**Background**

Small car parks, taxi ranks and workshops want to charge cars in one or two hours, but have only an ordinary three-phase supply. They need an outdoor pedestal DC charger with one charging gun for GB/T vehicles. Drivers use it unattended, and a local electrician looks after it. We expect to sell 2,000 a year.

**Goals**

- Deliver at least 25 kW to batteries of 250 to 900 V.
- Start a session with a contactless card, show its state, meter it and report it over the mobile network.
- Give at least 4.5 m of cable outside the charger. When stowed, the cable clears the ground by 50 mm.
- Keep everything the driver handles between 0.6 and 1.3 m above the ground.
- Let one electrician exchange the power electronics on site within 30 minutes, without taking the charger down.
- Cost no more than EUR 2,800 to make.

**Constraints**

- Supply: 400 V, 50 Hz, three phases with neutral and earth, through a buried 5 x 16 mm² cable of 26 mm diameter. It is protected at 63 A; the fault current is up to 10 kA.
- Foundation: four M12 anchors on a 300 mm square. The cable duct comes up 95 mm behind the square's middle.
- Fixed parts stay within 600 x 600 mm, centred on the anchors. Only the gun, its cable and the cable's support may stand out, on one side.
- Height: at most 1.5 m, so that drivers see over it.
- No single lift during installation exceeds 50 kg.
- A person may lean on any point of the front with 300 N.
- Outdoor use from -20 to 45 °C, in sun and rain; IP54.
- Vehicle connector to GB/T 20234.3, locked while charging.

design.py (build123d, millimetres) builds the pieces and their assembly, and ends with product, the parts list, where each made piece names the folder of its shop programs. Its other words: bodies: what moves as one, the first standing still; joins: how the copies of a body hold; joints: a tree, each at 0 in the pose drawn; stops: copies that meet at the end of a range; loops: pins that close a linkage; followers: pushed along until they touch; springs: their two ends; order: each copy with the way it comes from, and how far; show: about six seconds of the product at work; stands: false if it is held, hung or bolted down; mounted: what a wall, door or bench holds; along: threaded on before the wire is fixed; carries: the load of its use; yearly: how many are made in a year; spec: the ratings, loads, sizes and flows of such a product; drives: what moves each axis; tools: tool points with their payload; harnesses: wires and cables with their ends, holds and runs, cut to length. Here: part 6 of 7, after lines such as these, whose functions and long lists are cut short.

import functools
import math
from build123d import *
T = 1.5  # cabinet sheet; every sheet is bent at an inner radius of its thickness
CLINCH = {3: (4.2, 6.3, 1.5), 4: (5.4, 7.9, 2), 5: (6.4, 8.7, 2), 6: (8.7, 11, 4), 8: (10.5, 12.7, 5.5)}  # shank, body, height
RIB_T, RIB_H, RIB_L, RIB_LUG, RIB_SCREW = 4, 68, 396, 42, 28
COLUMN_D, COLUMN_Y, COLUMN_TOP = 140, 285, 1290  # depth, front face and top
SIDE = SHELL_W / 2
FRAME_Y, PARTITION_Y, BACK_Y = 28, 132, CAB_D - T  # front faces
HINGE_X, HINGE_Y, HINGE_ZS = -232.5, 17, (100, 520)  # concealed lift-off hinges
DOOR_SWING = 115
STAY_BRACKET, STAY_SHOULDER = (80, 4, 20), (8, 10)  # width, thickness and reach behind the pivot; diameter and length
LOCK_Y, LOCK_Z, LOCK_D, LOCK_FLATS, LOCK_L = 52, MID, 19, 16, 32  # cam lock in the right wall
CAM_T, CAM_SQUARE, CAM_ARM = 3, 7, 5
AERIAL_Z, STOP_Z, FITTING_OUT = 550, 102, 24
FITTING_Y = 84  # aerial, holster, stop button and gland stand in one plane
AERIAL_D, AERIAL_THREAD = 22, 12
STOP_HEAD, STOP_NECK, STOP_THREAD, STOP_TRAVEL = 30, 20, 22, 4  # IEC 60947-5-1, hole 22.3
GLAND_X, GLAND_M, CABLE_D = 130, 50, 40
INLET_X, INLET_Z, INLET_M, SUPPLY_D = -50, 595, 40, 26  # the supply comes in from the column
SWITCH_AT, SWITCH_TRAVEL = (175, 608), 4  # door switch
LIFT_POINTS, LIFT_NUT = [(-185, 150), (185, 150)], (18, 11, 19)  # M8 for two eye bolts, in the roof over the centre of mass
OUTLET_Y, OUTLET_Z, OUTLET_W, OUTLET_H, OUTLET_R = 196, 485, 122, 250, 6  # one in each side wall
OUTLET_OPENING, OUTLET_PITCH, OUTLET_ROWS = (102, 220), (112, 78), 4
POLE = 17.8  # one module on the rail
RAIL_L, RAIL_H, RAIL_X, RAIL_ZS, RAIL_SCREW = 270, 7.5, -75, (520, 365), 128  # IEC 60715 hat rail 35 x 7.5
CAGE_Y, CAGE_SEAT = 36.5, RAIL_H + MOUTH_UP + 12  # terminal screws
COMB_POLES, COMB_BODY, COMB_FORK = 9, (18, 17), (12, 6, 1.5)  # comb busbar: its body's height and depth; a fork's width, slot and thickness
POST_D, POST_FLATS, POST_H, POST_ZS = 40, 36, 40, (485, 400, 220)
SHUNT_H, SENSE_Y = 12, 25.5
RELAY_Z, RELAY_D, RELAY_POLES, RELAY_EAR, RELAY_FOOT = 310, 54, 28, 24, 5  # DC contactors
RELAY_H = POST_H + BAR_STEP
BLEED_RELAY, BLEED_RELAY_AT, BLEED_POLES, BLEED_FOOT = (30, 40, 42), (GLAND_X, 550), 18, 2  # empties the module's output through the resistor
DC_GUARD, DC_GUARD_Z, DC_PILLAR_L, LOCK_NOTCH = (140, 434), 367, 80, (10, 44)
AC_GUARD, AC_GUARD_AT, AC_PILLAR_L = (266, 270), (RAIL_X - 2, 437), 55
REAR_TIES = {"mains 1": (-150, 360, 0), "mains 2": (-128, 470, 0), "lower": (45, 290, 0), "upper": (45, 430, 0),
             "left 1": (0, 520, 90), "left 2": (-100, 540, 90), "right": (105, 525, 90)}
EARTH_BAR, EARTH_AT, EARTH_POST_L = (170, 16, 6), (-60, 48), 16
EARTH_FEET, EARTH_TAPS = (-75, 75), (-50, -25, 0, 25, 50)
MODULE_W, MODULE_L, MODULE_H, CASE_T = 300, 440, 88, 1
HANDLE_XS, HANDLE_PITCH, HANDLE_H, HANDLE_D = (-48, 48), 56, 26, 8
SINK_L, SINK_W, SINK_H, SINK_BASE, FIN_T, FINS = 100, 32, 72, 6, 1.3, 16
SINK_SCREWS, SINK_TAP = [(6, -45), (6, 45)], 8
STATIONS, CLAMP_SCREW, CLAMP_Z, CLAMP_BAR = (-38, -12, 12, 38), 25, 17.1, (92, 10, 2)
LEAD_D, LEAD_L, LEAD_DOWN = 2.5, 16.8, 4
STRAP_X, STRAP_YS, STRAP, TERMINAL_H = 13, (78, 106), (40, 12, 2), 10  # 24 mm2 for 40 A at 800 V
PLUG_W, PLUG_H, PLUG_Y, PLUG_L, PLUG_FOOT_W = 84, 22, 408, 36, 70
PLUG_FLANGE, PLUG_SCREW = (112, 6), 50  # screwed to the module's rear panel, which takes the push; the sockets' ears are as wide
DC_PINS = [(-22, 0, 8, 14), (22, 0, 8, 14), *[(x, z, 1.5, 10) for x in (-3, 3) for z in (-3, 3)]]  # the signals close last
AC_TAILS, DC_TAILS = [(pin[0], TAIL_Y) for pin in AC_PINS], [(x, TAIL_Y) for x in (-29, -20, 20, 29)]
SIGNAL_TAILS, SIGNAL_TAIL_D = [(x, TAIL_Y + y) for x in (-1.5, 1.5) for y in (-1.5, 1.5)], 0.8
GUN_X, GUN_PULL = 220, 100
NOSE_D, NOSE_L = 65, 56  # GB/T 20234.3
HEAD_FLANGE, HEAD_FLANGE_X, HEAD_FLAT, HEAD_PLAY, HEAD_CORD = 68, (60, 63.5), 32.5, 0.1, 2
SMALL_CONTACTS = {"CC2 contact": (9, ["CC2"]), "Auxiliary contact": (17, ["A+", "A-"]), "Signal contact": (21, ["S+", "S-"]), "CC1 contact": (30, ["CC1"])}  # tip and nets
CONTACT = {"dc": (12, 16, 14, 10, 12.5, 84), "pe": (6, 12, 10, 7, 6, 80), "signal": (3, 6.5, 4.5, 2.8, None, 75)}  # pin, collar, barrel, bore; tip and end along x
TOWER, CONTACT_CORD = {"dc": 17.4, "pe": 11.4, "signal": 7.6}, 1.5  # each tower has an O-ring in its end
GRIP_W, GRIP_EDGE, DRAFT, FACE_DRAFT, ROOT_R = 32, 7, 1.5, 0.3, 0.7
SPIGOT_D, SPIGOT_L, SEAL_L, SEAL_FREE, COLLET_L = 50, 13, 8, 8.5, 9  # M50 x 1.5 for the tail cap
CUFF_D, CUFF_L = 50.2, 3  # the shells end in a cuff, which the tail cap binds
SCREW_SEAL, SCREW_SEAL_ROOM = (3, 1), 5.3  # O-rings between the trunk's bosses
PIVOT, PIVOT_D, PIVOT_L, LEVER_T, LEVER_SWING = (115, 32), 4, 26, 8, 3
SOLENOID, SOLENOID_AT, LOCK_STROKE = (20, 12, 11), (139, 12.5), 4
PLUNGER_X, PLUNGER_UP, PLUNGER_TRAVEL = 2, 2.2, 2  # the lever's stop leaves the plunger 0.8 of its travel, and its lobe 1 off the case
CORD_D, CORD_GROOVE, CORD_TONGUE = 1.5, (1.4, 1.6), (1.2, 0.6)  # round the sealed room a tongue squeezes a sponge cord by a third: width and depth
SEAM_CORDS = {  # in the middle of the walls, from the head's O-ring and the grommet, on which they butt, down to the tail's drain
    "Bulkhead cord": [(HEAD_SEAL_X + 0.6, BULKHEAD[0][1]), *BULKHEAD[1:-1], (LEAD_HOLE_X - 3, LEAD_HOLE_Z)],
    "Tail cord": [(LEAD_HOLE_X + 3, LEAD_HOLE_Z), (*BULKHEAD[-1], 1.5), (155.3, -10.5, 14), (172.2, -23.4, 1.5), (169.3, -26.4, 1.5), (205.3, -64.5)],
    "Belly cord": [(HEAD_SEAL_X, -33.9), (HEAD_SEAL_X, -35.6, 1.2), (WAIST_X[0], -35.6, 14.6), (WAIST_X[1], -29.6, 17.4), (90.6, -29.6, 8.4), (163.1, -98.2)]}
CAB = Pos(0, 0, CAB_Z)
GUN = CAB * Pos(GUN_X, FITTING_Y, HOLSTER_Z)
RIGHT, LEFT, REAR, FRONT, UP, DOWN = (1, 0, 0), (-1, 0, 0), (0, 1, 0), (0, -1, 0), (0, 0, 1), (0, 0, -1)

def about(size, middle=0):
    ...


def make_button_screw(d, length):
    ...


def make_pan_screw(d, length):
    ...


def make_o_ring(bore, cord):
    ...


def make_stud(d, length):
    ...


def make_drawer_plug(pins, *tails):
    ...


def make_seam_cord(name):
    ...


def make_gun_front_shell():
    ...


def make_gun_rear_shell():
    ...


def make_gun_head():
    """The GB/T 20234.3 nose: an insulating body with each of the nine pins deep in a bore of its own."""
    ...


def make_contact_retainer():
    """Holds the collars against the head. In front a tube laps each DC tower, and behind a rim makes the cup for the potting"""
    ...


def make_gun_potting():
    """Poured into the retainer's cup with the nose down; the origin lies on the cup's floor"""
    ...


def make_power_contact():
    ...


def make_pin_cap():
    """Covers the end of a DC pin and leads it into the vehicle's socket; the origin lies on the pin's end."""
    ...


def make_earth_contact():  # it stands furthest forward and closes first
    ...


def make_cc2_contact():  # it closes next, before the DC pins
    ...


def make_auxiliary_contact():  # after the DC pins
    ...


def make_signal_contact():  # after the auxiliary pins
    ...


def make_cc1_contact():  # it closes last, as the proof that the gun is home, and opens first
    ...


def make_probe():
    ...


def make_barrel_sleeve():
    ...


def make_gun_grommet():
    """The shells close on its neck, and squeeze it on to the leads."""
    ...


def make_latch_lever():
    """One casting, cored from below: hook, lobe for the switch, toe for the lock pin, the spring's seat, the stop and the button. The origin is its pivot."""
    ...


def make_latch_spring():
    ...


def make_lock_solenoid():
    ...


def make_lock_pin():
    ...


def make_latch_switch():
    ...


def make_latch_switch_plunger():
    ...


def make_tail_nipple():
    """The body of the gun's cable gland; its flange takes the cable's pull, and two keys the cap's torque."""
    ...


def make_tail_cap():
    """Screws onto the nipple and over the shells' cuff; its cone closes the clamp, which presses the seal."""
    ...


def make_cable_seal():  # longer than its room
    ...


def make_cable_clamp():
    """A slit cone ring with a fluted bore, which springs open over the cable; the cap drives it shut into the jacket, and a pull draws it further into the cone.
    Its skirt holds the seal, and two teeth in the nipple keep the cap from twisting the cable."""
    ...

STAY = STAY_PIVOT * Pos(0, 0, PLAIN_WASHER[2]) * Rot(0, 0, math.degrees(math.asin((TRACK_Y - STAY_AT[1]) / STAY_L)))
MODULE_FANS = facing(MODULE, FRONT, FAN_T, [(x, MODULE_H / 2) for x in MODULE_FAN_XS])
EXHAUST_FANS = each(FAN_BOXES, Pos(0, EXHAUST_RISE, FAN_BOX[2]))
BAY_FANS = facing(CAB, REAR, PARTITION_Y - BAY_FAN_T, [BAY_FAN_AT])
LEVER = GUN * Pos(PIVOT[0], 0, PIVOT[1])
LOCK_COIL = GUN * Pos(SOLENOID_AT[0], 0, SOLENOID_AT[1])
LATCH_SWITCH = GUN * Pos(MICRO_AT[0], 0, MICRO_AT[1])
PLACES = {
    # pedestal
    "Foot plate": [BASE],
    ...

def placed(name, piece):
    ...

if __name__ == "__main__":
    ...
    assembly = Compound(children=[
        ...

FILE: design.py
        *placed("DC plug", make_drawer_plug(DC_PINS, (DC_TAILS, LEAD_D), (SIGNAL_TAILS, SIGNAL_TAIL_D))),  # DC plug
        *placed("Plug screw", make_button_screw(4, 8)),  # Plug screw
        *placed("Gun front shell", make_gun_front_shell()),  # Gun front shell
        *placed("Gun rear shell", make_gun_rear_shell()),  # Gun rear shell
        *placed("Gun screw", make_pan_screw(2.9, 13)),  # Gun screw
        *placed("Long gun screw", make_pan_screw(2.9, 16)),  # Long gun screw
        *placed("Gun screw seal", make_o_ring(*SCREW_SEAL)),  # Gun screw seal
        *placed("Gun head", make_gun_head()),  # Gun head
        *placed("Contact retainer", make_contact_retainer()),  # Contact retainer
        *placed("Retainer screw", make_pan_screw(2.9, 9.5)),  # Retainer screw
        *placed("Power contact", make_power_contact()),  # Power contact
        *placed("Pin cap", make_pin_cap()),  # Pin cap
        *placed("Earth contact", make_earth_contact()),  # Earth contact
        *placed("Signal contact", make_signal_contact()),  # Signal contact
        *placed("Auxiliary contact", make_auxiliary_contact()),  # Auxiliary contact
        *placed("CC1 contact", make_cc1_contact()),  # CC1 contact
        *placed("CC2 contact", make_cc2_contact()),  # CC2 contact
        *placed("Power contact seal", make_o_ring(CONTACT["dc"][0], CONTACT_CORD)),  # Power contact seal
        *placed("Earth contact seal", make_o_ring(CONTACT["pe"][0], CONTACT_CORD)),  # Earth contact seal
        *placed("Signal contact seal", make_o_ring(CONTACT["signal"][0], CONTACT_CORD)),  # Signal contact seal
        *placed("Head seal", make_o_ring(NOSE_D, HEAD_CORD)),  # Head seal
        *placed("Gun grommet", make_gun_grommet()),  # Gun grommet
        *placed("Barrel sleeve", make_barrel_sleeve()),  # Barrel sleeve
        *placed("Temperature probe", make_probe()),  # Temperature probe
        *placed("Coding resistor", make_probe()),  # Coding resistor
        *placed("Gun potting", make_gun_potting()),  # Gun potting
        *placed("Bulkhead cord", make_seam_cord("Bulkhead cord")),  # Bulkhead cord
        *placed("Tail cord", make_seam_cord("Tail cord")),  # Tail cord
        *placed("Belly cord", make_seam_cord("Belly cord")),  # Belly cord
        *placed("Latch lever", make_latch_lever()),  # Latch lever
        *placed("Latch pin", make_stud(PIVOT_D, PIVOT_L)),  # Latch pin
        *placed("Latch spring", make_latch_spring()),  # Latch spring
        *placed("Lock solenoid", make_lock_solenoid()),  # Lock solenoid
        *placed("Lock pin", make_lock_pin()),  # Lock pin
        *placed("Latch switch", make_latch_switch()),  # Latch switch
        *placed("Latch switch plunger", make_latch_switch_plunger()),  # Latch switch plunger
        *placed("Cable seal", make_cable_seal()),  # Cable seal
        *placed("Cable clamp", make_cable_clamp()),  # Cable clamp
        *placed("Tail nipple", make_tail_nipple()),  # Tail nipple
        *placed("Tail cap", make_tail_cap()),  # Tail cap
    ])


# ---------------------------------------------------------------- pieces
def made(folder, material, finish, **more):
    return {"folder": folder, "material": material, "finish": finish, **more}


def unit(name, material, finish, grams, **more):
    return {"bought": name, "material": material, "finish": finish, "grams": grams, **more}


def stock(name):
    return {"bought": name}


def stainless(name, finish="stainless steel"):
    return {"bought": name, "material": STAINLESS, "finish": finish}


def o_ring(size):
    return {"bought": f"ORING {size}", "material": "silicone", "finish": "#b4462d rubber"}


def tapped(d, start, end, pitch=None):
    return {"male": False, "d": d, "pitch": pitch or {3: 0.5, 4: 0.7, 5: 0.8, 6: 1, 8: 1.25}[d], "from": list(start), "to": list(end)}


def threaded(d, pitch, start, end):
    return {"male": True, "d": d, "pitch": pitch, "from": [0, 0, start], "to": [0, 0, end]}


def panel_nut(d, pitch, high, grams):
    return unit(f"panel nut M{d} x {pitch}", "brass", "nickel", grams, threads=[tapped(d, (0, 0, 0), (0, 0, high), pitch)])


def pillar(length):
    return unit(f"insulating spacer M4 x {length}", "PA6-GF30 V0", "white plastic", round(length / 13), threads=[tapped(4, (0, 0, 0), (0, 0, 12)), tapped(4, (0, 0, length), (0, 0, length - 12))])


def device(name, grams, **more):
    return unit(name, "PA6-GF30 V0", GREY, grams, **more)


def terminal_threads(modules):
    poles = [((k - (modules - 1) / 2) * POLE, -CAGE_Y) for k in range(modules)]
    return [tapped(5, (*pole, CAGE_SEAT - COMB_FORK[2]), (*pole, CAGE_SEAT - 8)) for pole in poles]


def lock_washer(d):
    return unit(f"conical spring washer DIN 6796 M{d}", "spring steel", "zinc steel", {4: 0.4, 6: 1.4}[d])


def chip(name):
    return unit(name, "epoxy and copper", BLACK, 6)


MILD, STRONG, SHEET, GALVANISED, STAINLESS, COPPER = "mild steel S235", "structural steel S355", "steel DC01", "galvanised steel DX51D", "stainless steel 304", "copper ETP"
WHITE, BLACK, GREY, GREEN, RUBBER, GUN_GREY = "#f4f4f4 paint", "black plastic", "light grey plastic", "green plastic", "black rubber", "#3e403f plastic"
EXHAUST_UNIT = "axial fan 92 x 92 x 38, 24 V 22 W, 7000 rpm, 250 m3/h, 280 Pa, brushless motor with tacho, 4-pin socket on its frame"
MODULE_FAN_UNIT = "axial fan 80 x 80 x 38, 24 V 20 W, 9000 rpm, 200 m3/h, 380 Pa, brushless motor with tacho"
BAY_FAN_UNIT = "axial fan 40 x 40 x 28, 24 V 6 W, 14000 rpm, 36 m3/h, 280 Pa, brushless motor with tacho"
STOP_UNIT = "emergency stop button 22 mm, 30 mm metal head, twist release, 2 NC, IP65"
LOCK_UNIT = "cam lock with key, 19 x 32, 90 degrees, square 7, IP65"
DOOR_SWITCH_UNIT = "door switch with M12 plunger, 1 NO, 3 A 24 V"
SCREEN_UNIT = "touch screen 7 inch, rear mount, RS485, 24 V 6 W, front IP65"
SOLENOID_UNIT = "bistable latching solenoid 12 V, 48 ohm, pulses of 0.2 s, frame 20 x 12 x 11, pin 4, stroke 4, with feedback contact"
MICRO_UNIT = "sealed subminiature microswitch 12.8 x 6.5 x 5.8, long stroke: switches at 0.4 of 2, 1 NC, with 1 kohm resistor and leads"
TIE_UNIT = "adhesive cable tie mount 20 x 20"
SINK_THREADS = ([tapped(3, (0, s * CLAMP_SCREW, CLAMP_Z), (SINK_BASE + 1, s * CLAMP_SCREW, CLAMP_Z)) for s in (-1, 1)]
                + [tapped(3, (*spot, 0), (*spot, SINK_TAP)) for spot in SINK_SCREWS])
PLUG_THREADS = [tapped(4, (s * PLUG_SCREW, MODULE_L - T, PLUG_H / 2), (s * PLUG_SCREW, MODULE_L - T - PLUG_FLANGE[1], PLUG_H / 2)) for s in (-1, 1)]
SPIGOT_THREAD = {"male": True, "d": SPIGOT_D, "pitch": 1.5, "from": [CUFF_L + FACE_DRAFT, 0, 0], "to": [SPIGOT_L - FACE_DRAFT, 0, 0]}

PIECES = {
    # pedestal
    "Foot plate": made("foot_plate", MILD, WHITE),
    "Foot rib": made("foot_rib", MILD, WHITE, threads=[tapped(4, (RIB_SCREW, s * RIB_L / 2, 0), (RIB_SCREW, s * (RIB_L / 2 - RIB_T), 0)) for s in (-1, 1)]),
    "Column": made("column", MILD, WHITE),
    "Column back": made("column_back", MILD, WHITE),
    "Cable rung": made("cable_rung", MILD, WHITE),
    "Column cap": made("column_cap", SHEET, WHITE),
    "Cap gasket": made("cap_gasket", "foam", RUBBER),  # closed-cell EPDM
    "Notch grommet": made("notch_grommet", "rubber EPDM", RUBBER),
    "Column cover": made("column_cover", SHEET, WHITE),
    "Cover gasket": made("cover_gasket", "foam", RUBBER),  # closed-cell EPDM
    "Cover spacer": unit("spacer washer 3 x 6 x 2", STAINLESS, "stainless steel", 0.3),
    "Base cover": made("base_cover", SHEET, WHITE),
    "Hanging plate": made("hanging_plate", MILD, WHITE),
    "Cover nut": stock("CLINCH M3"),
    "Cover screw": stainless("ISO7380 M3x8", "blackened steel"),
    "Cap nut": stock("CLINCH M4"),
    "Cap screw": stainless("ISO7380 M4x8"),
    "Base screw": stainless("ISO7380 M4x8"),
    "Hanger nut": stock("CLINCH M6"),
    "Hanger screw": stainless("ISO7380 M6x12"),
    "Anti-theft nut": stock("CLINCH M6"),
    "Anti-theft screw": stainless("ISO7380 M6x25"),
    "Pedestal earth stud": stock("STUD M6x16"),
    "Pedestal earth nut": stock("ISO4032 M6"),
    "Supply clip": unit("rubber-lined cable clamp DIN 3016, 26 x 12", "galvanised steel", "zinc steel", 12),
    "Earth clip": unit("rubber-lined cable clamp DIN 3016, 7 x 12", "galvanised steel", "zinc steel", 5),
    "Clip nut": stock("CLINCH M5"),
    "Clip screw": stainless("ISO7380 M5x12"),
    "Supply terminals": unit("main terminal block, L1 L2 L3 N and two bridged PE poles, 25 mm2, 690 V 100 A, finger-safe", "PA6 V0", "grey plastic", 310),
    "Block nut": stock("CLINCH M5"),
    "Block screw": stainless("ISO7380 M5x12"),
    # shell
    "Shell wrap": made("shell_wrap", SHEET, WHITE),
    "Shell floor": made("shell_floor", SHEET, WHITE),
    "Shell back": made("shell_back", SHEET, WHITE),
    "Front frame": made("front_frame", SHEET, WHITE),
    "Rain lip": made("rain_lip", SHEET, WHITE),
    "Partition": made("partition", SHEET, WHITE),
    "Hook backing": made("hook_backing", MILD, WHITE),
    "Hinge backing": made("hinge_backing", MILD, WHITE),
    "Lock backing": made("lock_backing", MILD, WHITE),
    "Cable cleat": made("cable_cleat", STRONG, WHITE),
    "Bay baffle": made("bay_baffle", SHEET, WHITE),
    "Bay rail": made("bay_rail", MILD, WHITE),
    "Socket bridge": made("socket_bridge", SHEET, WHITE),
    "Back brace": made("back_brace", STRONG, WHITE),
    "Hanging ear": made("hanging_ear", MILD, WHITE),
    "Hinge lug": made("hinge_lug", STRONG, WHITE),
    "Hinge pin": made("hinge_pin", STAINLESS, "stainless steel"),
    "Hinge washer": unit("brass hinge washer 8.2 x 11.5 x 1.5", "brass", "brass", 0.7),
    "Stay bracket": made("stay_bracket", MILD, WHITE, threads=[tapped(6, (0, 0, 0), (0, 0, -STAY_BRACKET[1]))]),
    "Stay arm": made("stay_arm", STAINLESS, "stainless steel"),
    "Stay pin": made("short_pin", STAINLESS, "stainless steel"),
    "Stay friction washer": stock("NYLON M8"),
    "Stay washer": stock("ISO7089 M8"),
    "Stay disc spring": unit("disc spring DIN 2093 B, 16 x 8.2 x 0.6, 410 N", "spring steel 51CrV4", "blackened steel", 0.7, flexible=True),
    "Stay screw": unit("shoulder screw 8 x 10, M6, ISO 7379, 12.9, thread lock", "alloy steel 12.9", "blackened steel", 11, threads=[threaded(6, 1, 0, -11)]),
    "Stay nut": stock("ISO7040 M6"),
    "Outlet nut": stock("CLINCH M3"),
    "Lifting nut": unit("closed weld nut M8, 18 x 19", "mild steel S235", "zinc steel", 29, threads=[tapped(8, (0, 0, 0), (0, 0, 3 - LIFT_NUT[2]))]),
    "Blanking screw": unit("slotted blanking screw M8 x 10, low head", STAINLESS, "stainless steel", 7, threads=[{**tapped(8, (0, 0, 0), (0, 0, -10)), "male": True}]),
    "Holster nut": stock("CLINCH M5"),
    "Hook nut": stock("CLINCH M6"),
    "Cleat nut": stock("CLINCH M6"),
    "Floor nut": stock("CLINCH M4"),
    "Baffle nut": stock("CLINCH M5"),
    "Module catch": made("module_catch", "stainless spring steel 301", "stainless steel", flexible=True),
    "Catch screw": stainless("ISO7380 M4x10"),
    "Catch nut": stock("ISO10511 M4"),
    "Bridge nut": stock("CLINCH M4"),
    "Rail nut": stock("CLINCH M4"),
    "Contactor nut": stock("CLINCH M5"),
    "Post stud": unit("weld bolt DIN 34817 M8 x 12", "cold-heading steel C10C", "zinc steel", 9, threads=[{**tapped(8, (0, 0, 12), (0, 0, T)), "male": True}]),
    "Pillar stud": stock("STUD M4x12"),
    "Panel stud": stock("STUD M4x8"),
    "Control standoff": stock("STANDOFF M3x12"),
    "Earth standoff": stock("STANDOFF M6x16"),
    # air
    "Outlet cover": made("outlet_cover", SHEET, WHITE),
    "Outlet gasket": made("outlet_gasket", "foam", RUBBER),  # closed-cell EPDM
    "Outlet spacer": unit("shim washer DIN 988, 3 x 6 x 1", STAINLESS, "stainless steel", 0.2),
    "Outlet mat": made("outlet_mat", "foam", "dark grey foam"),  # open-cell filter foam
    "Fan box": made("fan_box", GALVANISED, "zinc steel"),
    "Fan box stud": stock("STUD M4x8"),
    "Fan box nut": stock("ISO10511 M4"),
    "Fan standoff": stock("STANDOFF M4x20"),
    "Outlet screw": stainless("ISO7380 M3x6"),
    "Exhaust fan frame": unit(EXHAUST_UNIT, "PBT-GF30 V0", BLACK, 130),
    "Exhaust fan rotor": unit(EXHAUST_UNIT, "PBT-GF30 V0", BLACK, 90),
    "Fan guard": unit("wire finger guard for a 92 mm fan", "steel", "chrome", 20),
    "Exhaust fan screw": stainless("ISO7380 M4x45"),  # set with thread lock
    "Filter cover": made("filter_cover", SHEET, WHITE),
    "Filter clip": made("filter_clip", SHEET, WHITE),
    "Filter strap": made("filter_strap", SHEET, WHITE),
    "Filter mat": made("filter_mat", "foam", "dark grey foam"),  # open-cell filter foam
    "Filter screw": stainless("ISO7380 M4x8"),
    # fittings in the walls
    "Holster": made("holster", "PC V0", "#9a9a9c plastic"),
    "Holster gasket": made("holster_gasket", "foam", RUBBER),  # closed-cell EPDM
    "Holster sleeve": unit("split compression limiter for M5, 5.5 x 7.5 x 4", STAINLESS, "stainless steel", 0.6),
    "Holster screw": stainless("ISO7380 M5x12"),
    "Cable hook": made("cable_hook", STRONG, "black paint"),
    "Hook cradle": made("hook_cradle", STRONG, "black paint"),
    "Hook bolt": stainless("ISO4017 M6x16"),
    "Aerial": unit("4G dome aerial 22 mm, M12 stud, IP67", "ASA", "white plastic", 25, threads=[threaded(AERIAL_THREAD, 1, 0, -12)]),
    "Aerial nut": panel_nut(AERIAL_THREAD, 1, 3, 3),
    "Emergency stop body": unit(STOP_UNIT, "brass", "chrome", 35, threads=[threaded(STOP_THREAD, 1, 0, -14)]),
    "Emergency stop head": unit(STOP_UNIT, "aluminium", "chrome", 15),
    "Emergency stop nut": panel_nut(STOP_THREAD, 1, 3, 5),
    "Lock barrel": unit(LOCK_UNIT, "zinc", "chrome", 30, threads=[threaded(LOCK_D, 1, 0, -LOCK_L)]),
    "Lock plug": unit(LOCK_UNIT, "zinc", "chrome", 27, threads=[tapped(4, (0, 0, -LOCK_L - CAM_T), (0, 0, 8.8 - LOCK_L))]),
    "Lock nut": panel_nut(LOCK_D, 1, 3, 3),
    "Lock cam": made("lock_cam", STAINLESS, "stainless steel"),
    "Cam washer": unit("serrated contact washer NF E 25-511 L, M4", "spring steel", "zinc steel", 1),
    "Cam screw": stainless("ISO7380 M4x10"),
    "Output gland": unit("brass cable gland M50 x 1.5, wide range, cable 32 to 40 mm, IP68", "brass", "chrome", 260, threads=[threaded(GLAND_M, 1.5, 0, -10)]),
    "Output locknut": panel_nut(GLAND_M, 1.5, 5, 38),
    "Cable saddle": unit("two-part cable clamp block for 36 to 42 mm", "PA6-GF30", "black plastic", 70),
    "Saddle screw": stock("ISO7045 M6x40"),
    "Gland plate": made("gland_plate", SHEET, WHITE),
    "Plate gasket": made("plate_gasket", "foam", RUBBER),  # closed-cell EPDM
    "Plate spacer": unit("shim washer DIN 988, 3 x 6 x 1", STAINLESS, "stainless steel", 0.2),
    "Plate nut": stock("CLINCH M3"),
    "Plate screw": stainless("ISO7380 M3x6"),
    "Input gland": unit("short brass gland M40 x 1.5 for 22 to 28 mm cable, IP68", "brass", "chrome", 190, threads=[threaded(INLET_M, 1.5, 0, -10)]),
    "Input locknut": panel_nut(INLET_M, 1.5, 5, 24),
    "Door switch": unit(DOOR_SWITCH_UNIT, "PA6 V0", BLACK, 20, threads=[threaded(12, 1, -T, 12)]),
    "Door switch plunger": unit(DOOR_SWITCH_UNIT, "acetal", "white plastic", 2),
    "Door switch nut": panel_nut(12, 1, 3, 3),
    "Supply grommet": unit("membrane grommet, hole 32, panel 1.5, IP67", "rubber EPDM", RUBBER, 4),
    "Mains grommet": unit("membrane grommet, hole 25, panel 1.5, IP67", "rubber EPDM", RUBBER, 3),
    "Core grommet": unit("membrane grommet, hole 18, panel 1.5, IP67", "rubber EPDM", RUBBER, 2),
    "Signal grommet": unit("membrane grommet, hole 18, panel 1.5, cable 5 to 8, IP67", "rubber EPDM", RUBBER, 2),
    "Bay fan nut": stock("CLINCH M3"),
    "Bay fan frame": unit(BAY_FAN_UNIT, "PBT-GF30 V0", BLACK, 32),
    "Bay fan rotor": unit(BAY_FAN_UNIT, "PBT-GF30 V0", BLACK, 16),
    "Bay fan guard": unit("wire finger guard for a 40 mm fan", "steel", "chrome", 5),
    "Bay fan screw": stock("ISO7045 M3x35"),  # set with thread lock
    # door
    "Door": made("door", SHEET, WHITE),
    "Door stiffener": made("door_stiffener", STRONG, WHITE),
    "Door brace": made("door_brace", SHEET, WHITE),
    "Hinge doubler": made("hinge_doubler", STRONG, WHITE),
    "Hinge barrel": made("hinge_barrel", MILD, WHITE),
    "Lock keeper": made("lock_keeper", MILD, WHITE),
    "Striker pin": made("short_pin", STAINLESS, "stainless steel"),
    "Stay track": made("stay_track", MILD, WHITE),
    "Door gasket": made("door_gasket", "foam", RUBBER),  # closed-cell EPDM
    "Fascia tape": made("fascia_tape", "foam", RUBBER),  # double-sided acrylic foam tape
    "Fascia": made("fascia", "PC", "#303030 plastic"),
    "Power lens": made("lamp_lens", "acrylic", "#f0cc3c plastic"),
    "Charge lens": made("lamp_lens", "acrylic", "#40d868 plastic"),
    "Fault lens": made("lamp_lens", "acrylic", "#dc5058 plastic"),
    "Screen stud": stock("STUD M4x12"),
    "Screen seal": made("screen_seal", "foam", RUBBER),  # closed-cell EPDM
    "Screen spacer": unit("shim washer DIN 988, 4 x 8 x 1", STAINLESS, "stainless steel", 0.3),
    "Touch screen": unit(SCREEN_UNIT, "PC-ABS V0", "#4b4b4b plastic", 520),
    "Screen glass": unit(SCREEN_UNIT, "glass", "#686868 plastic", 85),
    "Screen nut": stock("ISO4032 M4"),
    "Lamp standoff": stock("STANDOFF M3x12"),
    "Lamp board": made("lamp_board", "FR4", GREEN),
    "Lamp board screw": stock("ISO7045 M3x8"),
    "Reader standoff": stock("STANDOFF M3x8"),
    "Card reader": unit("card reader module ISO/IEC 14443 A/B, 5 V 0.5 W, UART", "FR4", GREEN, 30),
    "Reader screw": stock("ISO7045 M3x8"),
    "Door earth stud": unit("weld stud ISO 13918 PT M6 x 16", "steel", "copper", 4, threads=[threaded(6, 1, 0, 16)]),
    "Door earth nut": stock("ISO4032 M6"),
    "Door tie mount": unit(TIE_UNIT, "PA6", "white plastic", 1),
    # switchgear
    "DIN rail": unit("DIN rail 35 x 7.5, 270 long, IEC 60715", "galvanised steel", "zinc steel", 95),
    "Rail screw": stock("ISO7045 M4x8"),
    "End stop": device("end clamp for 35 mm rail, spring clip", 8),
    "Leakage breaker": device("residual current circuit breaker with overload trip, 4-pole C63 30 mA 400 V 10 kA", 480, threads=terminal_threads(4)),
    "Surge arrester": device("surge protector type 2 4-pole 40 kA", 285, threads=terminal_threads(4)),
    "Auxiliary breaker": device("circuit breaker 1-pole C6 230 V 10 kA", 90, threads=terminal_threads(1)),
    "Energy meter": device("DC energy meter 1000 V, 75 mV shunt input, RS485, 24 V 2 W", 250),
    "AC contactor": device("installation contactor 3-pole 63 A 400 V, coil 24 V DC 5 W", 400),
    "Control supply": device("rail power supply 230 V to 24 V 100 W", 270),
    "Vehicle supply": device("rail power supply 230 V to 12 V 135 W", 310),
    "Comb busbar": unit("insulated comb busbar with forks, 3P+N, 9 modules, 16 mm2, 80 A 500 V, with end caps", "copper in PVC", GREY, 120),
    "Terminal screw": stock("ISO7045 M5x8"),
    "Earth bar": made("earth_bar", COPPER, "tin", threads=[tapped(6, (x, 0, EARTH_BAR[2]), (x, 0, 0)) for x in EARTH_TAPS]),
    "Earth washer": lock_washer(6),
    "Earth screw": stock("ISO7045 M6x16"),
    "Insulator": unit("hexagon busbar insulator, 36 across flats, 40 high, M8", "BMC with brass inserts", "red plastic", 75, threads=[tapped(8, (0, 0, 0), (0, 0, 14)), tapped(8, (0, 0, POST_H), (0, 0, POST_H - 14))]),
    "DC contactor": unit("sealed DC contactor 1000 V 150 A with mirror contact, coil 24 V 2 W", "PA6-GF30 V0", BLACK, 380, threads=[tapped(8, (0, s * RELAY_POLES / 2, RELAY_H), (0, s * RELAY_POLES / 2, RELAY_H - 14)) for s in (-1, 1)]),
    "Contactor screw": stainless("ISO7380 M5x12"),
    "Input bar": made("input_bar", COPPER, "tin"),
    "Contactor bar": made("contactor_bar", COPPER, "tin"),
    "Fuse": unit("bolted fuse aR 160 A 1000 V DC", "ceramic and copper", "white plastic", 160),
    "Shunt": unit("shunt 150 A 75 mV, class 0.2", "brass", "brass", 80, threads=[tapped(4, (0, s * SENSE_Y, SHUNT_H), (0, s * SENSE_Y, 3)) for s in (-1, 1)]),
    "Tap fuse": unit("fuse gPV 10 x 38, 2 A, 1000 V DC, 30 kA, in an insulated holder with ring tongue M8 and lead", "PA6 V0", BLACK, 18),
    "Sense washer": lock_washer(4),
    "Sense screw": stock("ISO7045 M4x8"),
    "Conical washer": unit("conical spring washer DIN 6796 M8", "spring steel", "zinc steel", 3),
    "Bar bolt": stock("ISO4017 M8x18"),
    "Lug nut": unit("self-clinching nut M8 for a hole of 10.5", "steel", "zinc steel", 3.5, threads=[tapped(8, (0, 0, -0.9), (0, 0, CLINCH[8][2]))]),
    "Bleed relay": unit("sealed DC relay 1000 V 20 A, M4 terminals, coil 24 V 2 W with leads", "PA6-GF30 V0", BLACK, 120,
                        threads=[tapped(4, (0, y, BLEED_RELAY[2]), (0, y, BLEED_RELAY[2] - 9)) for y in about(BLEED_POLES)]),
    "Bleed washer": lock_washer(4),
    "Bleed screw": stock("ISO7045 M4x8"),
    "Bleed resistor": unit("ceramic-cased wirewound resistor 2.2 kohm, 1000 V, pulses of 200 J, with leads", "ceramic", "white plastic", 55),
    "Board duct": unit("slotted wiring duct 25 x 60, 160 long", "PVC", GREY, 30),
    "Board duct cover": unit("wiring duct cover 25, 160 long", "PVC", GREY, 12),
    "Side duct": unit("slotted wiring duct 15 x 30, 360 long", "PVC", GREY, 33),
    "Side duct cover": unit("wiring duct cover 15, 360 long", "PVC", GREY, 15),
    "Panel nut": stock("ISO4032 M4"),
    "Long pillar": pillar(DC_PILLAR_L),
    "Short pillar": pillar(AC_PILLAR_L),
    "DC guard": made("dc_guard", "PC V0", "clear"),
    "AC guard": made("ac_guard", "PC V0", "clear"),
    "Guard screw": stock("ISO7045 M4x12"),
    "Arrester earth stud": stock("STUD M6x16"),
    "Arrester earth nut": stock("ISO4032 M6"),
    "Front tie mount": unit(TIE_UNIT, "PA6", "white plastic", 1),
    "Rear tie mount": unit(TIE_UNIT, "PA6", "white plastic", 1),
    "Control board": made("control_board", "FR4", GREEN),
    "Control board screw": stock("ISO7045 M3x8"),
    "AC socket": unit("drawer connector socket 3 + PE, 75 A 600 V, crimp, float mount, guide funnels", "PBT-GF30 V0", BLACK, 80),
    "DC socket": unit("drawer connector socket 2 x 150 A 1000 V + 4 signals, crimp, float mount, guide funnels", "PBT-GF30 V0", BLACK, 95),
    "Socket screw": stainless("ISO7380 M4x10"),
    # power module
    "Module tray": made("module_tray", GALVANISED, "zinc steel"),
    "Module lid": made("module_lid", GALVANISED, "zinc steel"),
    "Module front": made("module_front", GALVANISED, "zinc steel"),
    "Module rear": made("module_rear", GALVANISED, "zinc steel"),
    "Tray nut": stock("CLINCH M3"),
    "Lid nut": stock("CLINCH M3"),
    "Tray screw": stainless("ISO7380 M3x6", "blackened steel"),
    "Lid screw": stainless("ISO7380 M3x6", "blackened steel"),
    "Module screw": stainless("ISO7380 M5x12"),
    "Module handle": unit("bow handle 8 x 56, M4", "steel", "chrome", 33, threads=[tapped(4, (0, s * HANDLE_PITCH / 2, 0), (0, s * HANDLE_PITCH / 2, 10)) for s in (-1, 1)]),
    "Handle screw": stock("ISO7045 M4x8"),
    "Module fan frame": unit(MODULE_FAN_UNIT, "PBT-GF30 V0", BLACK, 105),
    "Module fan rotor": unit(MODULE_FAN_UNIT, "PBT-GF30 V0", BLACK, 70),
    "Module fan screw": stainless("ISO7380 M4x45"),
    "Module fan nut": stock("ISO10511 M4"),
    "Power standoff": stock("STANDOFF M3x8"),
    "Case liner": made("case_liner", "PC V0", BLACK),
    "Wall liner": made("wall_liner", "PC V0", BLACK),
    "PFC board": made("pfc_board", "FR4", GREEN),
    "Converter board": made("converter_board", "FR4", GREEN),
    "Power board screw": stock("ISO7045 M3x8"),
    "Heat sink": made("heat_sink", "aluminium 6063-T6", "aluminium", threads=SINK_THREADS),
    "Insulating pad": made("insulating_pad", "ceramic Al2O3", "white plastic"),
    "Clamp sleeve": unit("steatite spacer 3.2 x 6 x 4.5", "ceramic steatite", "white plastic", 0.25),
    "PFC transistor": chip("MOSFET TO-247 650 V 18 mohm, 35 W"),
    "PFC diode": chip("SiC diode TO-247 1200 V 50 A, 31 W"),
    "Bridge transistor": chip("SiC MOSFET TO-247 1200 V 25 mohm, 45 W"),
    "Rectifier diode": chip("SiC diode TO-247 1200 V 50 A, 38 W"),
    "Blocking diode": chip("rectifier diode TO-247 1600 V 80 A, 52 W"),
    "Clamp bar": made("clamp_bar", STAINLESS, "stainless steel"),
    "Clamp spring": unit("disc spring DIN 2093, 8 x 3.2 x 0.4, 185 N", "spring steel", "blackened steel", 0.1),
    "Clamp screw": stock("ISO7045 M3x12"),
    "Sink screw": stock("ISO7045 M3x8"),
    "Link capacitor": unit("snap-in electrolytic capacitor 820 uF 450 V, 35 x 70", "aluminium", BLACK, 92),
    "Output capacitor": unit("polypropylene DC-link capacitor 30 uF 600 V, 25 A ripple, can 30 x 60", "PP", BLACK, 50),
    "Filter choke": unit("common-mode choke 3 x 1 mH 50 A", "copper on a nanocrystalline ring", "copper", 230),
    "Choke core": made("choke_core", "powder core iron", BLACK),
    "Choke winding": made("choke_winding", "copper winding", "copper"),
    "Choke base": made("choke_base", "G10 laminate", "#c8c878 plastic"),
    "Choke pin": made("coil_pin", COPPER, "tin"),
    "Transformer core": made("core_half", "ceramic ferrite MnZn", "#38383a plastic"),
    "Bobbin": made("bobbin", "bakelite", BLACK),
    "Primary winding": made("primary", "copper winding", "copper"),
    "Winding barrier": made("barrier", "insulation winding", "#d89020 plastic"),

    "Secondary winding": made("secondary", "copper winding", "copper"),
    "Transformer pin": made("coil_pin", COPPER, "tin"),
    "Coil resin": made("coil_resin", "cast epoxy", BLACK),
    "Transformer base": made("transformer_base", "G10 laminate", "#c8c878 plastic"),
    "Link terminal": unit("board screw terminal M4, 70 A", "brass", "tin", 7, threads=[tapped(4, (0, 0, TERMINAL_H), (0, 0, 1.5))]),
    "Link strap": made("link_strap", COPPER, "tin"),
    "Strap washer": lock_washer(4),
    "Strap screw": stock("ISO7045 M4x8"),
    "AC plug": unit("drawer connector plug 3 + PE, 75 A 600 V, board mount, guide posts, flange with M4 brass inserts", "PBT-GF30 V0", BLACK, 95, threads=PLUG_THREADS),
    "DC plug": unit("drawer connector plug 2 x 150 A 1000 V + 4 signals, board mount, guide posts, flange with M4 brass inserts", "PBT-GF30 V0", BLACK, 110, threads=PLUG_THREADS),
    "Plug screw": stainless("ISO7380 M4x8"),
    # gun
    "Gun front shell": made("gun_front_shell", "PC V0", GUN_GREY),
    "Gun rear shell": made("gun_rear_shell", "PC V0", GUN_GREY),
    "Gun screw": stainless("TAPPING 2.9x13"),
    "Long gun screw": stainless("TAPPING 2.9x16"),
    "Gun screw seal": o_ring("3x1"),
    "Gun head": made("gun_head", "PA6-GF30 V0", "#2a2a2c plastic"),
    "Contact retainer": made("contact_retainer", "PA6-GF30 V0", BLACK),
    "Retainer screw": stainless("TAPPING 2.9x9.5"),
    "Power contact": made("power_contact", "copper CuCr1Zr", "silver"),
    "Pin cap": made("pin_cap", "PA6-GF30 V0", BLACK),
    "Earth contact": made("earth_contact", "copper CuCr1Zr", "silver"),
    "Signal contact": made("signal_contact", "brass C360", "silver"),
    "Auxiliary contact": made("auxiliary_contact", "brass C360", "silver"),
    "CC1 contact": made("cc1_contact", "brass C360", "silver"),
    "CC2 contact": made("cc2_contact", "brass C360", "silver"),
    "Power contact seal": o_ring("12x1.5"),
    "Earth contact seal": o_ring("6x1.5"),
    "Signal contact seal": o_ring("3x1.5"),
    "Head seal": o_ring("65x2"),
    "Gun grommet": unit("sealing grommet for 3.5 to 4.5, hole 7, panel 2.5 to 3", "silicone", RUBBER, 0.3),
    "Barrel sleeve": unit("heat-shrink sleeve 18/6, adhesive-lined, 125 C, 17 long", "rubber EPDM", RUBBER, 0.7),
    "Temperature probe": unit("temperature sensor PT1000 in a ceramic sleeve, with leads", "ceramic", "white plastic", 0.2),
    "Coding resistor": unit("resistor 1 kohm 0.5 W in a ceramic sleeve, with leads", "ceramic", "white plastic", 0.2),
    "Gun potting": made("gun_potting", "cast polyurethane", BLACK),
    **{name: unit(f"closed-cell silicone sponge cord {CORD_D}, cut to length", "silicone foam", "#b4462d rubber", 0.1) for name in SEAM_CORDS},
    "Latch lever": made("latch_lever", "zinc", "chrome"),
    "Latch pin": stainless("ISO2338 4x26"),
    "Latch spring": made("latch_spring", STAINLESS, "stainless steel"),
    "Lock solenoid": unit(SOLENOID_UNIT, "steel", "zinc steel", 12),
    "Lock pin": unit(SOLENOID_UNIT, "steel", "zinc steel", 3),
    "Latch switch": unit(MICRO_UNIT, "PBT-GF30 V0", BLACK, 1),
    "Latch switch plunger": unit(MICRO_UNIT, "acetal", "red plastic", 0.02),
    "Cable seal": made("cable_seal", "silicone", RUBBER),
    "Cable clamp": made("cable_clamp", "PA6", BLACK),
    "Tail nipple": made("tail_nipple", "PA6-GF30 V0", BLACK, threads=[SPIGOT_THREAD]),
    "Tail cap": made("tail_cap", "PC V0", GUN_GREY, threads=[{"male": False, "d": SPIGOT_D, "pitch": 1.5, "from": [CUFF_L, 0, 0], "to": [SPIGOT_L, 0, 0]}]),
}


# ---------------------------------------------------------------- bodies, joins and joints
def every(*names):
    return [f"{name}-{k + 1}" for name in names for k in range(len(PLACES[name]))]


def joined(copies, hosts, how):
    """The copies are shared out evenly among the hosts, in turn."""
    hosts = every(hosts) if isinstance(hosts, str) else hosts
    return [[copy, hosts[k * len(hosts) // len(copies)], how] for k, copy in enumerate(copies)]


def point(frame, x=0, y=0, z=0):
    return [round(v, 3) for v in (frame * Pos(x, y, z)).position]


def cab(x, y, z):
    return point(CAB, x, y, z)


CONTACT_SEALS = ["Power contact seal", "Earth contact seal", "Signal contact seal"]
ROTORS = every("Module fan rotor", "Exhaust fan rotor", "Bay fan rotor")
FAN_FRAMES = every("Module fan frame", "Exhaust fan frame", "Bay fan frame")
FANS = ["module fan 1", "module fan 2", "module fan 3", "left exhaust fan", "right exhaust fan", "bay fan"]
PFC_PARTS = every("PFC transistor", "PFC diode", "Link capacitor", "Filter choke", "Choke pin", "AC plug") + every("Link terminal")[:2]
LLC_PARTS = every("Bridge transistor", "Rectifier diode", "Blocking diode", "Output capacitor", "Transformer pin", "DC plug") + every("Link terminal")[2:]

BODIES = {
    "frame": ["Foot plate-1"],
    "door": every("Door", "Door stiffener", "Door brace", "Hinge doubler", "Hinge barrel", "Lock keeper", "Striker pin", "Stay track", "Door gasket", "Fascia tape", "Fascia", "Power lens", "Charge lens", "Fault lens", "Screen stud", "Screen seal", "Screen spacer",
                  "Touch screen", "Screen glass", "Screen nut", "Lamp standoff", "Lamp board", "Lamp board screw", "Reader standoff", "Card reader",
                  "Reader screw", "Door earth stud", "Door earth nut", "Door tie mount"),
    "door lock": every("Lock plug", "Lock cam", "Cam washer", "Cam screw"),
    "stay": every("Stay arm", "Stay pin"),
    "door plunger": every("Door switch plunger"),
    "stop button": every("Emergency stop head"),
    "gun": every("Gun front shell", "Gun rear shell", "Gun screw", "Long gun screw", "Gun screw seal", "Gun head", "Contact retainer", "Retainer screw", "Power contact", "Pin cap", "Earth contact",
                 *SMALL_CONTACTS, *CONTACT_SEALS, "Head seal", "Gun grommet", "Barrel sleeve", "Temperature probe", "Coding resistor", "Gun potting", *SEAM_CORDS,
                 "Latch pin", "Latch spring", "Lock solenoid", "Latch switch", "Tail nipple", "Cable seal", "Cable clamp", "Tail cap"),
    "latch": every("Latch lever"),
    "latch plunger": every("Latch switch plunger"),
    "lock pin": every("Lock pin"),
    **{fan: [rotor] for fan, rotor in zip(FANS, ROTORS)},
}

JOINS = [
    # MAG welds on the pedestal, TIG seams on the shell, spot welds where sheets lap; all before coating
    *joined(every("Column", "Column back", "Foot rib"), "Foot plate", "weld"),
    *joined(every("Column back", "Foot rib", "Cable rung"), "Column", "weld"),
    *joined(every("Shell floor", "Shell back", "Front frame", "Partition", "Bay baffle", "Hook backing", "Hinge backing", "Lock backing", "Lifting nut"), "Shell wrap", "weld"),
    *joined(every("Bay baffle", "Shell floor", "Hook backing", "Cable cleat", "Post stud"), "Partition", "weld"),
    *joined(every("Bay rail", "Bay baffle", "Socket bridge", "Back brace", "Hanging ear", "Shell floor"), "Shell back", "weld"),
    *joined(every("Hanging ear"), "Back brace", "weld"),
    *joined(every("Bay rail"), "Bay baffle", "weld"),
    *joined(every("Rain lip", "Hinge lug", "Shell floor", "Stay bracket", "Hinge backing", "Lock backing"), "Front frame", "weld"),
    ["Stay bracket-1", "Shell floor-1", "weld"], ["Stay pin-1", "Stay arm-1", "weld"], ["Striker pin-1", "Lock keeper-1", "weld"],
    *joined(every("Hinge lug"), "Rain lip", "weld"),
    *joined(every("Hinge pin"), "Hinge lug", "weld"),
    *joined(every("Door stiffener", "Door brace", "Hinge doubler", "Hinge barrel", "Stay track", "Door earth stud"), "Door", "weld"),
    *joined(every("Door stiffener"), "Door brace", "weld"),
    *joined(every("Door stiffener"), "Stay track", "weld"),
    *joined(every("Hinge barrel"), "Hinge doubler", "weld"),
    ["Lock keeper-1", "Door stiffener-2", "weld"],
    *joined(every("Hook cradle"), "Cable hook", "weld"),
    *joined(every("Filter clip"), "Filter cover", "weld"),
    *[[strap, clip, "weld"] for strap in every("Filter strap") for clip in every("Filter clip")],
    # self-clinching nuts, studs and standoffs, and the holster's sleeves
    *joined(every("Cover nut", "Cap nut", "Hanger nut"), "Column", "press"),
    *joined(every("Anti-theft nut"), "Hanging plate", "press"),
    *joined(every("Outlet nut", "Holster nut"), "Shell wrap", "press"),
    *joined(every("Hook nut"), "Hook backing", "press"),
    *joined(every("Cleat nut"), "Cable cleat", "press"),
    *joined(every("Lug nut"), "Input bar", "press"),
    *joined(every("Clip nut"), ["Cable rung-1"], "press"),
    *joined(every("Block nut"), ["Cable rung-2"], "press"),
    *joined(every("Fan box stud"), "Outlet cover", "press"),
    *joined(every("Fan standoff"), "Fan box", "press"),
    *joined(every("Holster sleeve"), "Holster", "press"),
    ["Pedestal earth stud-1", "Cable rung-2", "press"],
    *joined(every("Floor nut"), "Shell floor", "press"),
    *joined(every("Plate nut"), "Shell back", "press"),
    *joined(every("Baffle nut"), "Bay baffle", "press"),
    *joined(every("Bridge nut"), "Socket bridge", "press"),
    *joined(every("Rail nut", "Contactor nut", "Bay fan nut", "Pillar stud", "Panel stud", "Control standoff", "Earth standoff", "Arrester earth stud"), "Partition", "press"),
    *joined(every("Screen stud", "Lamp standoff", "Reader standoff"), "Door", "press"),
    *joined(every("Tray nut"), every("Module front", "Module rear"), "press"),
    *joined(every("Lid nut"), every("Module front", "Module rear"), "press"),
    *joined(every("Power standoff"), "Module tray", "press"),
    # adhesive backs and double-sided tape
    *joined(every("Case liner"), every("Module tray", "Module lid"), "glue"),
    *joined(every("Wall liner"), "Module tray", "glue"),
    *joined(every("Fascia tape", "Door gasket", "Door tie mount"), "Door", "glue"),
    *joined(every("Fascia", "Power lens", "Charge lens", "Fault lens"), "Fascia tape", "glue"),
    *joined(every("Front tie mount", "Rear tie mount"), "Partition", "glue"),
    *joined(every("Outlet gasket"), "Outlet cover", "glue"),
    *joined(every("Plate gasket", "Cover gasket", "Cap gasket"), every("Gland plate", "Column cover", "Column cap"), "glue"),
    # on the rails and ducts
    *joined(every("End stop"), "DIN rail", "clamp"),
    *joined(every("Board duct cover", "Side duct cover"), every("Board duct", "Side duct"), "snap"),
    ["Module catch-1", "Module front-1", "snap"],
    # power module: silicone under the pads, solder, and varnish or epoxy on the wound parts
    *joined(every("Insulating pad"), "Heat sink", "glue"),
    *joined(every("Clamp sleeve"), "Insulating pad", "glue"),
    *joined(PFC_PARTS, "PFC board", "solder"),
    *joined(LLC_PARTS, "Converter board", "solder"),
    *joined(every("Choke core"), "Choke winding", "glue"),
    *joined(every("Choke winding"), "Choke base", "glue"),
    *joined(every("Choke pin"), "Choke winding", "solder"),
    *joined(every("Primary winding"), "Bobbin", "glue"),
    *joined(every("Secondary winding"), "Bobbin", "glue"),
    *joined(every("Winding barrier"), "Secondary winding", "glue"),
    *[[resin, insert, how] for name in ("Bobbin", "Primary winding", "Winding barrier", "Transformer pin") for insert, resin, how in joined(every(name), "Coil resin", "overmould")],
    *joined(every("Transformer pin"), [f"{name} winding-{k}" for k in (1, 2) for name in ("Primary", "Secondary")], "solder"),
    *joined(every("Transformer core")[::2], "Transformer base", "glue"),
    *joined(every("Transformer base"), "Converter board", "glue"),
    *joined(every("Transformer core")[1::2], every("Transformer core")[::2], "glue"),
    # gun: epoxy and potting
    *joined(every("Pin cap"), "Power contact", "glue"),
    *joined(every("Barrel sleeve"), "Power contact", "glue"),
    *joined(every("Temperature probe"), "Barrel sleeve", "glue"),
    *joined(every("Temperature probe", "Coding resistor", "Gun potting"), "Contact retainer", "glue"),
]

JOINTS = [
    {"name": "door lock", "type": "hinge", "on": "frame", "moves": "door lock", "at": cab(SIDE, LOCK_Y, LOCK_Z), "axis": LEFT, "range": [0, 90], "holds_by": ["Lock barrel-1", "Lock plug-1"]},
    {"name": "door", "type": "hinge", "on": "frame", "moves": "door", "at": cab(HINGE_X, HINGE_Y, HINGE_ZS[0]), "axis": DOWN, "range": [0, DOOR_SWING],
     "after": {"door lock": 90}, "holds_by": ["Stay friction washer-2", "Stay arm-1"]},  # open and unwired, it lifts off its pins
    {"name": "stay", "type": "hinge", "on": "frame", "moves": "stay", "at": point(STAY), "axis": DOWN},
    {"name": "door switch", "type": "slide", "on": "frame", "moves": "door plunger", "at": cab(SWITCH_AT[0], FRAME_Y, SWITCH_AT[1]), "axis": FRONT, "range": [0, SWITCH_TRAVEL]},
    {"name": "emergency stop", "type": "slide", "on": "frame", "moves": "stop button", "at": cab(SIDE, FITTING_Y, STOP_Z), "axis": LEFT, "range": [0, STOP_TRAVEL],
     "holds_by": ["Emergency stop body-1", "Emergency stop head-1"]},  # its head is also twisted, to let it go
    {"name": "gun", "type": "slide", "on": "frame", "moves": "gun", "at": point(GUN), "axis": RIGHT, "range": [0, GUN_PULL], "after": {"latch": LEVER_SWING},
     "comes_out": True, "holds_by": ["Latch lever-1", "Holster-1"]},
    {"name": "latch", "type": "hinge", "on": "gun", "moves": "latch", "at": point(LEVER), "axis": REAR, "range": [0, LEVER_SWING]},
    {"name": "latch switch", "type": "slide", "on": "gun", "moves": "latch plunger", "at": point(LATCH_SWITCH, PLUNGER_X), "axis": DOWN, "range": [0, PLUNGER_TRAVEL]},
    {"name": "gun lock", "type": "slide", "on": "gun", "moves": "lock pin", "at": point(LOCK_COIL), "axis": RIGHT, "range": [0, LOCK_STROKE]},
    *[{"name": fan, "type": "hinge", "on": "frame", "moves": fan, "at": point(place), "axis": [round(v) for v in place.z_axis.direction]}
      for fan, place in zip(FANS, MODULE_FANS + EXHAUST_FANS + BAY_FANS)],
]

DRIVES = [
    *[{"joint": fan, "by": [frame, rotor], "rated": torque, "peak": 2 * torque, "speed": 6 * rpm, "brake": False}
      for fan, frame, rotor, (torque, rpm) in zip(FANS, FAN_FRAMES, ROTORS, 3 * [(0.015, 9000)] + 2 * [(0.02, 7000)] + [(0.0025, 14000)])],
    {"joint": "gun lock", "by": ["Lock solenoid-1", "Lock pin-1"], "rated": 0.6, "peak": 2, "speed": 40, "brake": False},
]


# ---------------------------------------------------------------- order of assembly
def put(what, way=None, travel=40):
    """One step: all copies of a piece, a group ("@name") or the copies listed; way is a direction, or a list of moves from its place outward."""
    step = {"put": what if isinstance(what, list) else [what] if what.startswith("@") else every(what)}
    return step if way is None else {**step, "path": way} if isinstance(way, list) else {**step, "from": way, "travel": travel}


def group(name, *steps):
    return {"group": name, "steps": list(steps)}


def wound(copy):
    return {"put": [copy], "in_place": "wound"}


def share(name, k, count):
    """The k-th lot of so many copies."""
    return every(name)[k * count:(k + 1) * count]


def through_door(*first):
    """Out through the door's opening, after a first move."""
    return [list(first), [0, -200, 0]]


CHIPS_ON_SINK = ([share("PFC transistor", k, 2) + share("PFC diode", k, 2) for k in range(3)]
                 + [share(name, k, 4) for name in ("Bridge transistor", "Rectifier diode") for k in range(2)] + [every("Blocking diode")])
SIDES = (LEFT, RIGHT)
OUTLET_WAYS = ([[-90, 0, 0]], [[40, 0, 0], [0, 0, 12], [50, 0, 0]])  # the right outlet is lifted over the hook
REACH_IN = OUTLET_Z + 65  # the height at which a hand comes into the rear bay through an outlet

PEDESTAL_STEPS = [
    group("earth rung", put(["Cable rung-2"]), put(every("Pedestal earth stud", "Block nut"), REAR)),
    group("clip rung", put(["Cable rung-1"]), put("Clip nut", REAR)),
    group("column", put("Column"), put(every("Cover nut", "Hanger nut"), REAR, 160),
          *[put(share("Cap nut", k, 1), [[-10 * way[0], 0, 0], [0, 0, 40]]) for k, way in enumerate(SIDES)],
          put("@clip rung", REAR), put("@earth rung", REAR), put(every("Cable rung")[2:], REAR), put("Column back", REAR)),
    group("hanger", put("Hanging plate"), put("Anti-theft nut", DOWN)),
    group("hatch cover", put("Column cover"), put("Cover gasket", REAR), put("Cover spacer", REAR)),
    group("cap", put("Column cap"), put("Cap gasket", DOWN)),
    put("Foot plate"), put("@column", UP), *[put(share("Foot rib", k, 1), way, 120) for k, way in enumerate(SIDES)],
    put("Base cover", UP, COLUMN_TOP + 10), put("Base screw", REAR), put("@hanger", FRONT), put("Hanger screw", FRONT),
    *[put([nut], FRONT, COLUMN_D) for nut in every("Pedestal earth nut")],
    put("Supply terminals", FRONT, COLUMN_D), put("Block screw", FRONT, COLUMN_D),
]

SHELL_GROUPS = [
    group("cleat", put("Cable cleat"), put("Cleat nut", REAR)),
    group("partition", put("Partition"), put("Post stud", REAR), put("@cleat", FRONT),
          put(every("Rail nut", "Contactor nut", "Bay fan nut", "Pillar stud", "Panel stud", "Control standoff", "Earth standoff", "Arrester earth stud"), REAR)),
    group("floor", put("Shell floor"), put("Floor nut", UP)),
    group("baffle", put("Bay baffle"), put("Baffle nut", UP)),
    group("bridge", put("Socket bridge"), put("Bridge nut", DOWN)),
    group("backing", put("Hook backing"), put("Hook nut", LEFT)),
    group("back", put("Shell back"), put("Plate nut", FRONT), put("Back brace", REAR), put("Hanging ear", REAR), put("Bay rail", FRONT), put("@bridge", FRONT)),
    group("front frame", put("Front frame"), put("Rain lip", FRONT), put("Hinge lug", LEFT), put("Hinge pin", [[0, 0, 10], [0, -40, 0]]), put(every("Stay bracket", "Hinge backing", "Lock backing"), REAR)),
    group("shell", put("Shell wrap"), put("Lifting nut", [[0, 0, -5], [0, 130, 0]]), put("@partition", FRONT, 160),
          *[put(share("Outlet nut", k, 2 * OUTLET_ROWS), [[-10 * way[0], 0, 0], [0, 130, 0]]) for k, way in enumerate(SIDES)],
          put("Holster nut", through_door(-10, 0, 0)), put("@backing", REAR, 140), put("@floor", DOWN),
          put("@baffle", REAR, 140), put("@back", REAR, 120), put("@front frame", FRONT)),
]

MODULE_GROUPS = [
    *[group(f"sink {k + 1}", put(share("Heat sink", k, 1)), put(share("Insulating pad", k, 1), LEFT), put(chips + share("Clamp sleeve", k, 2), LEFT),
            put(share("Clamp bar", k, 1), LEFT), put(share("Clamp spring", k, 2), LEFT), put(share("Clamp screw", k, 2), LEFT)) for k, chips in enumerate(CHIPS_ON_SINK)],
    *[group(f"choke {k + 1}", put(share("Choke core", k, 1)), wound(f"Choke winding-{k + 1}"), put(share("Choke pin", k, 2), REAR),
            put(share("Choke base", k, 1), REAR)) for k in range(3)],
    *[group(f"transformer {k + 1}", put(share("Bobbin", k, 1)), *[wound(f"{name}-{k + 1}") for name in ("Secondary winding", "Winding barrier", "Primary winding")],
            put(share("Transformer pin", k, 4), REAR), {"put": share("Coil resin", k, 1), "in_place": "poured"},
            *[put([core], way) for core, way in zip(share("Transformer core", k, 2), ways)], put(share("Transformer base", k, 1), REAR)) for k, ways in enumerate(((DOWN, UP), (UP, DOWN)))],
    group("PFC stage", put("PFC board"), put(every("Link capacitor", "Filter choke", "AC plug") + share("Link terminal", 0, 2), FRONT, 90),
          *[put(f"@{name} {k}", FRONT, 90) for name in ("choke", "sink") for k in (1, 2, 3)], put(every("Sink screw")[:6], REAR)),
    group("converter stage", put("Converter board"), put(every("Output capacitor", "DC plug") + share("Link terminal", 1, 2), FRONT, 90),
          *[put(f"@transformer {k}", FRONT, 90) for k in (1, 2)], *[put(f"@sink {k}", FRONT, 90) for k in range(4, 9)], put(every("Sink screw")[6:], REAR)),
    group("fan panel", put("Module front"), put(share("Tray nut", 0, 2), [[0, -10, 0], [0, 0, 30]]), put(share("Lid nut", 0, 2), [[0, 10, 0], [0, 0, 30]]),
          put("Module handle", DOWN), put("Handle screw", UP), *[put([FAN_FRAMES[k], ROTORS[k]], UP, 60) for k in range(3)],
          put("Module fan screw", DOWN, 80), put("Module fan nut", UP)),
    group("plug panel", put("Module rear"), put(share("Tray nut", 1, 2), [[0, -10, 0], [0, 0, -30]]), put(share("Lid nut", 1, 2), [[0, 10, 0], [0, 0, -30]])),
    group("lid", put("Module lid"), put(share("Case liner", 1, 1), REAR)),
    group("power module", put("Module tray"), put("Power standoff", REAR), put(share("Case liner", 0, 1) + every("Wall liner"), FRONT, 100), put("@PFC stage", FRONT, 100), put("@converter stage", FRONT, 100),
          put("Power board screw", FRONT, 100), put("Link strap", FRONT, 100), put("Strap washer", FRONT, 100), put("Strap screw", FRONT, 100), put("@fan panel", DOWN, 60), put("@plug panel", UP),
          put("Plug screw", UP), put("Tray screw", REAR), put("@lid", FRONT), put("Lid screw", FRONT)),
]

CABINET_GROUPS = [
    *[group(f"fan box {k + 1}", put(share("Fan box", k, 1)), put(share("Fan standoff", k, 6), inward), put([FAN_FRAMES[3 + k], ROTORS[3 + k]], inward),
            put(share("Fan guard", k, 1), inward), put(share("Exhaust fan screw", k, 4), inward, 60)) for k, inward in enumerate(SIDES[::-1])],
    *[group(f"outlet {k + 1}", put(share("Outlet cover", k, 1)), put(share("Fan box stud", k, 4), SIDES[k]), put(share("Outlet gasket", k, 1), inward),
            put(share("Outlet spacer", k, 2 * OUTLET_ROWS), inward), put(share("Outlet mat", k, 1), inward), put(f"@fan box {k + 1}", inward), put(share("Fan box nut", k, 4), inward, 90)) for k, inward in enumerate(SIDES[::-1])],
    group("holster", put("Holster"), put("Holster sleeve", LEFT), put("Holster gasket", LEFT)),
    group("hook", put("Cable hook"), put("Hook cradle", FRONT)),
    group("gland plate", put("Gland plate"), put("Plate gasket", FRONT), put("Plate spacer", FRONT), put("Input gland", REAR), put("Input locknut", FRONT)),
    *[group(f"input bar {k + 1}", put(share("Input bar", k, 1)), put(share("Lug nut", k, 1), REAR)) for k in range(2)],
    group("stay", put("Stay arm"), put("Stay pin", UP)),
    group("keeper", put("Lock keeper"), put("Striker pin", RIGHT)),
    group("mat holder", put(["Filter clip-1"]), put("Filter strap", DOWN), put(["Filter clip-2"], UP)),
    group("filter", put("Filter cover"), put("@mat holder", UP), put("Filter mat", REAR, 110)),
    group("lower rail", put(["DIN rail-2"]), *[put([copy], RIGHT, RAIL_L) for copy in ("End stop-3", "AC contactor-1", "Control supply-1", "Vehicle supply-1", "End stop-4")]),
    group("upper rail", put(["DIN rail-1"]),
          *[put([copy], RIGHT, RAIL_L) for copy in ("End stop-1", "Leakage breaker-1", "Surge arrester-1", "Auxiliary breaker-1", "Energy meter-1", "End stop-2")],
          put("Comb busbar", DOWN), put("Terminal screw", FRONT, 70)),
    group("cabinet", put("@shell"),
          put("Output gland", DOWN), put("Output locknut", [[0, 0, 12], [-110, 0, 0], *through_door(0, 0, 30)]),
          put(every("Supply grommet", "Mains grommet", "Core grommet", "Signal grommet"), FRONT, 150),
          *[put(what, [[0, -2, 0], *through_door(0, 0, 40)]) for what in (every("Bay fan frame", "Bay fan rotor"), "Bay fan guard")], put("Bay fan screw", FRONT, 160),
          *[put([copy], [[0, 15, 0], [0, 0, REACH_IN - z], [0, OUTLET_Y - PARTITION_Y - 15, 0], [-400, 0, 0]]) for copy, (_, z, _) in zip(every("Rear tie mount"), REAR_TIES.values())],
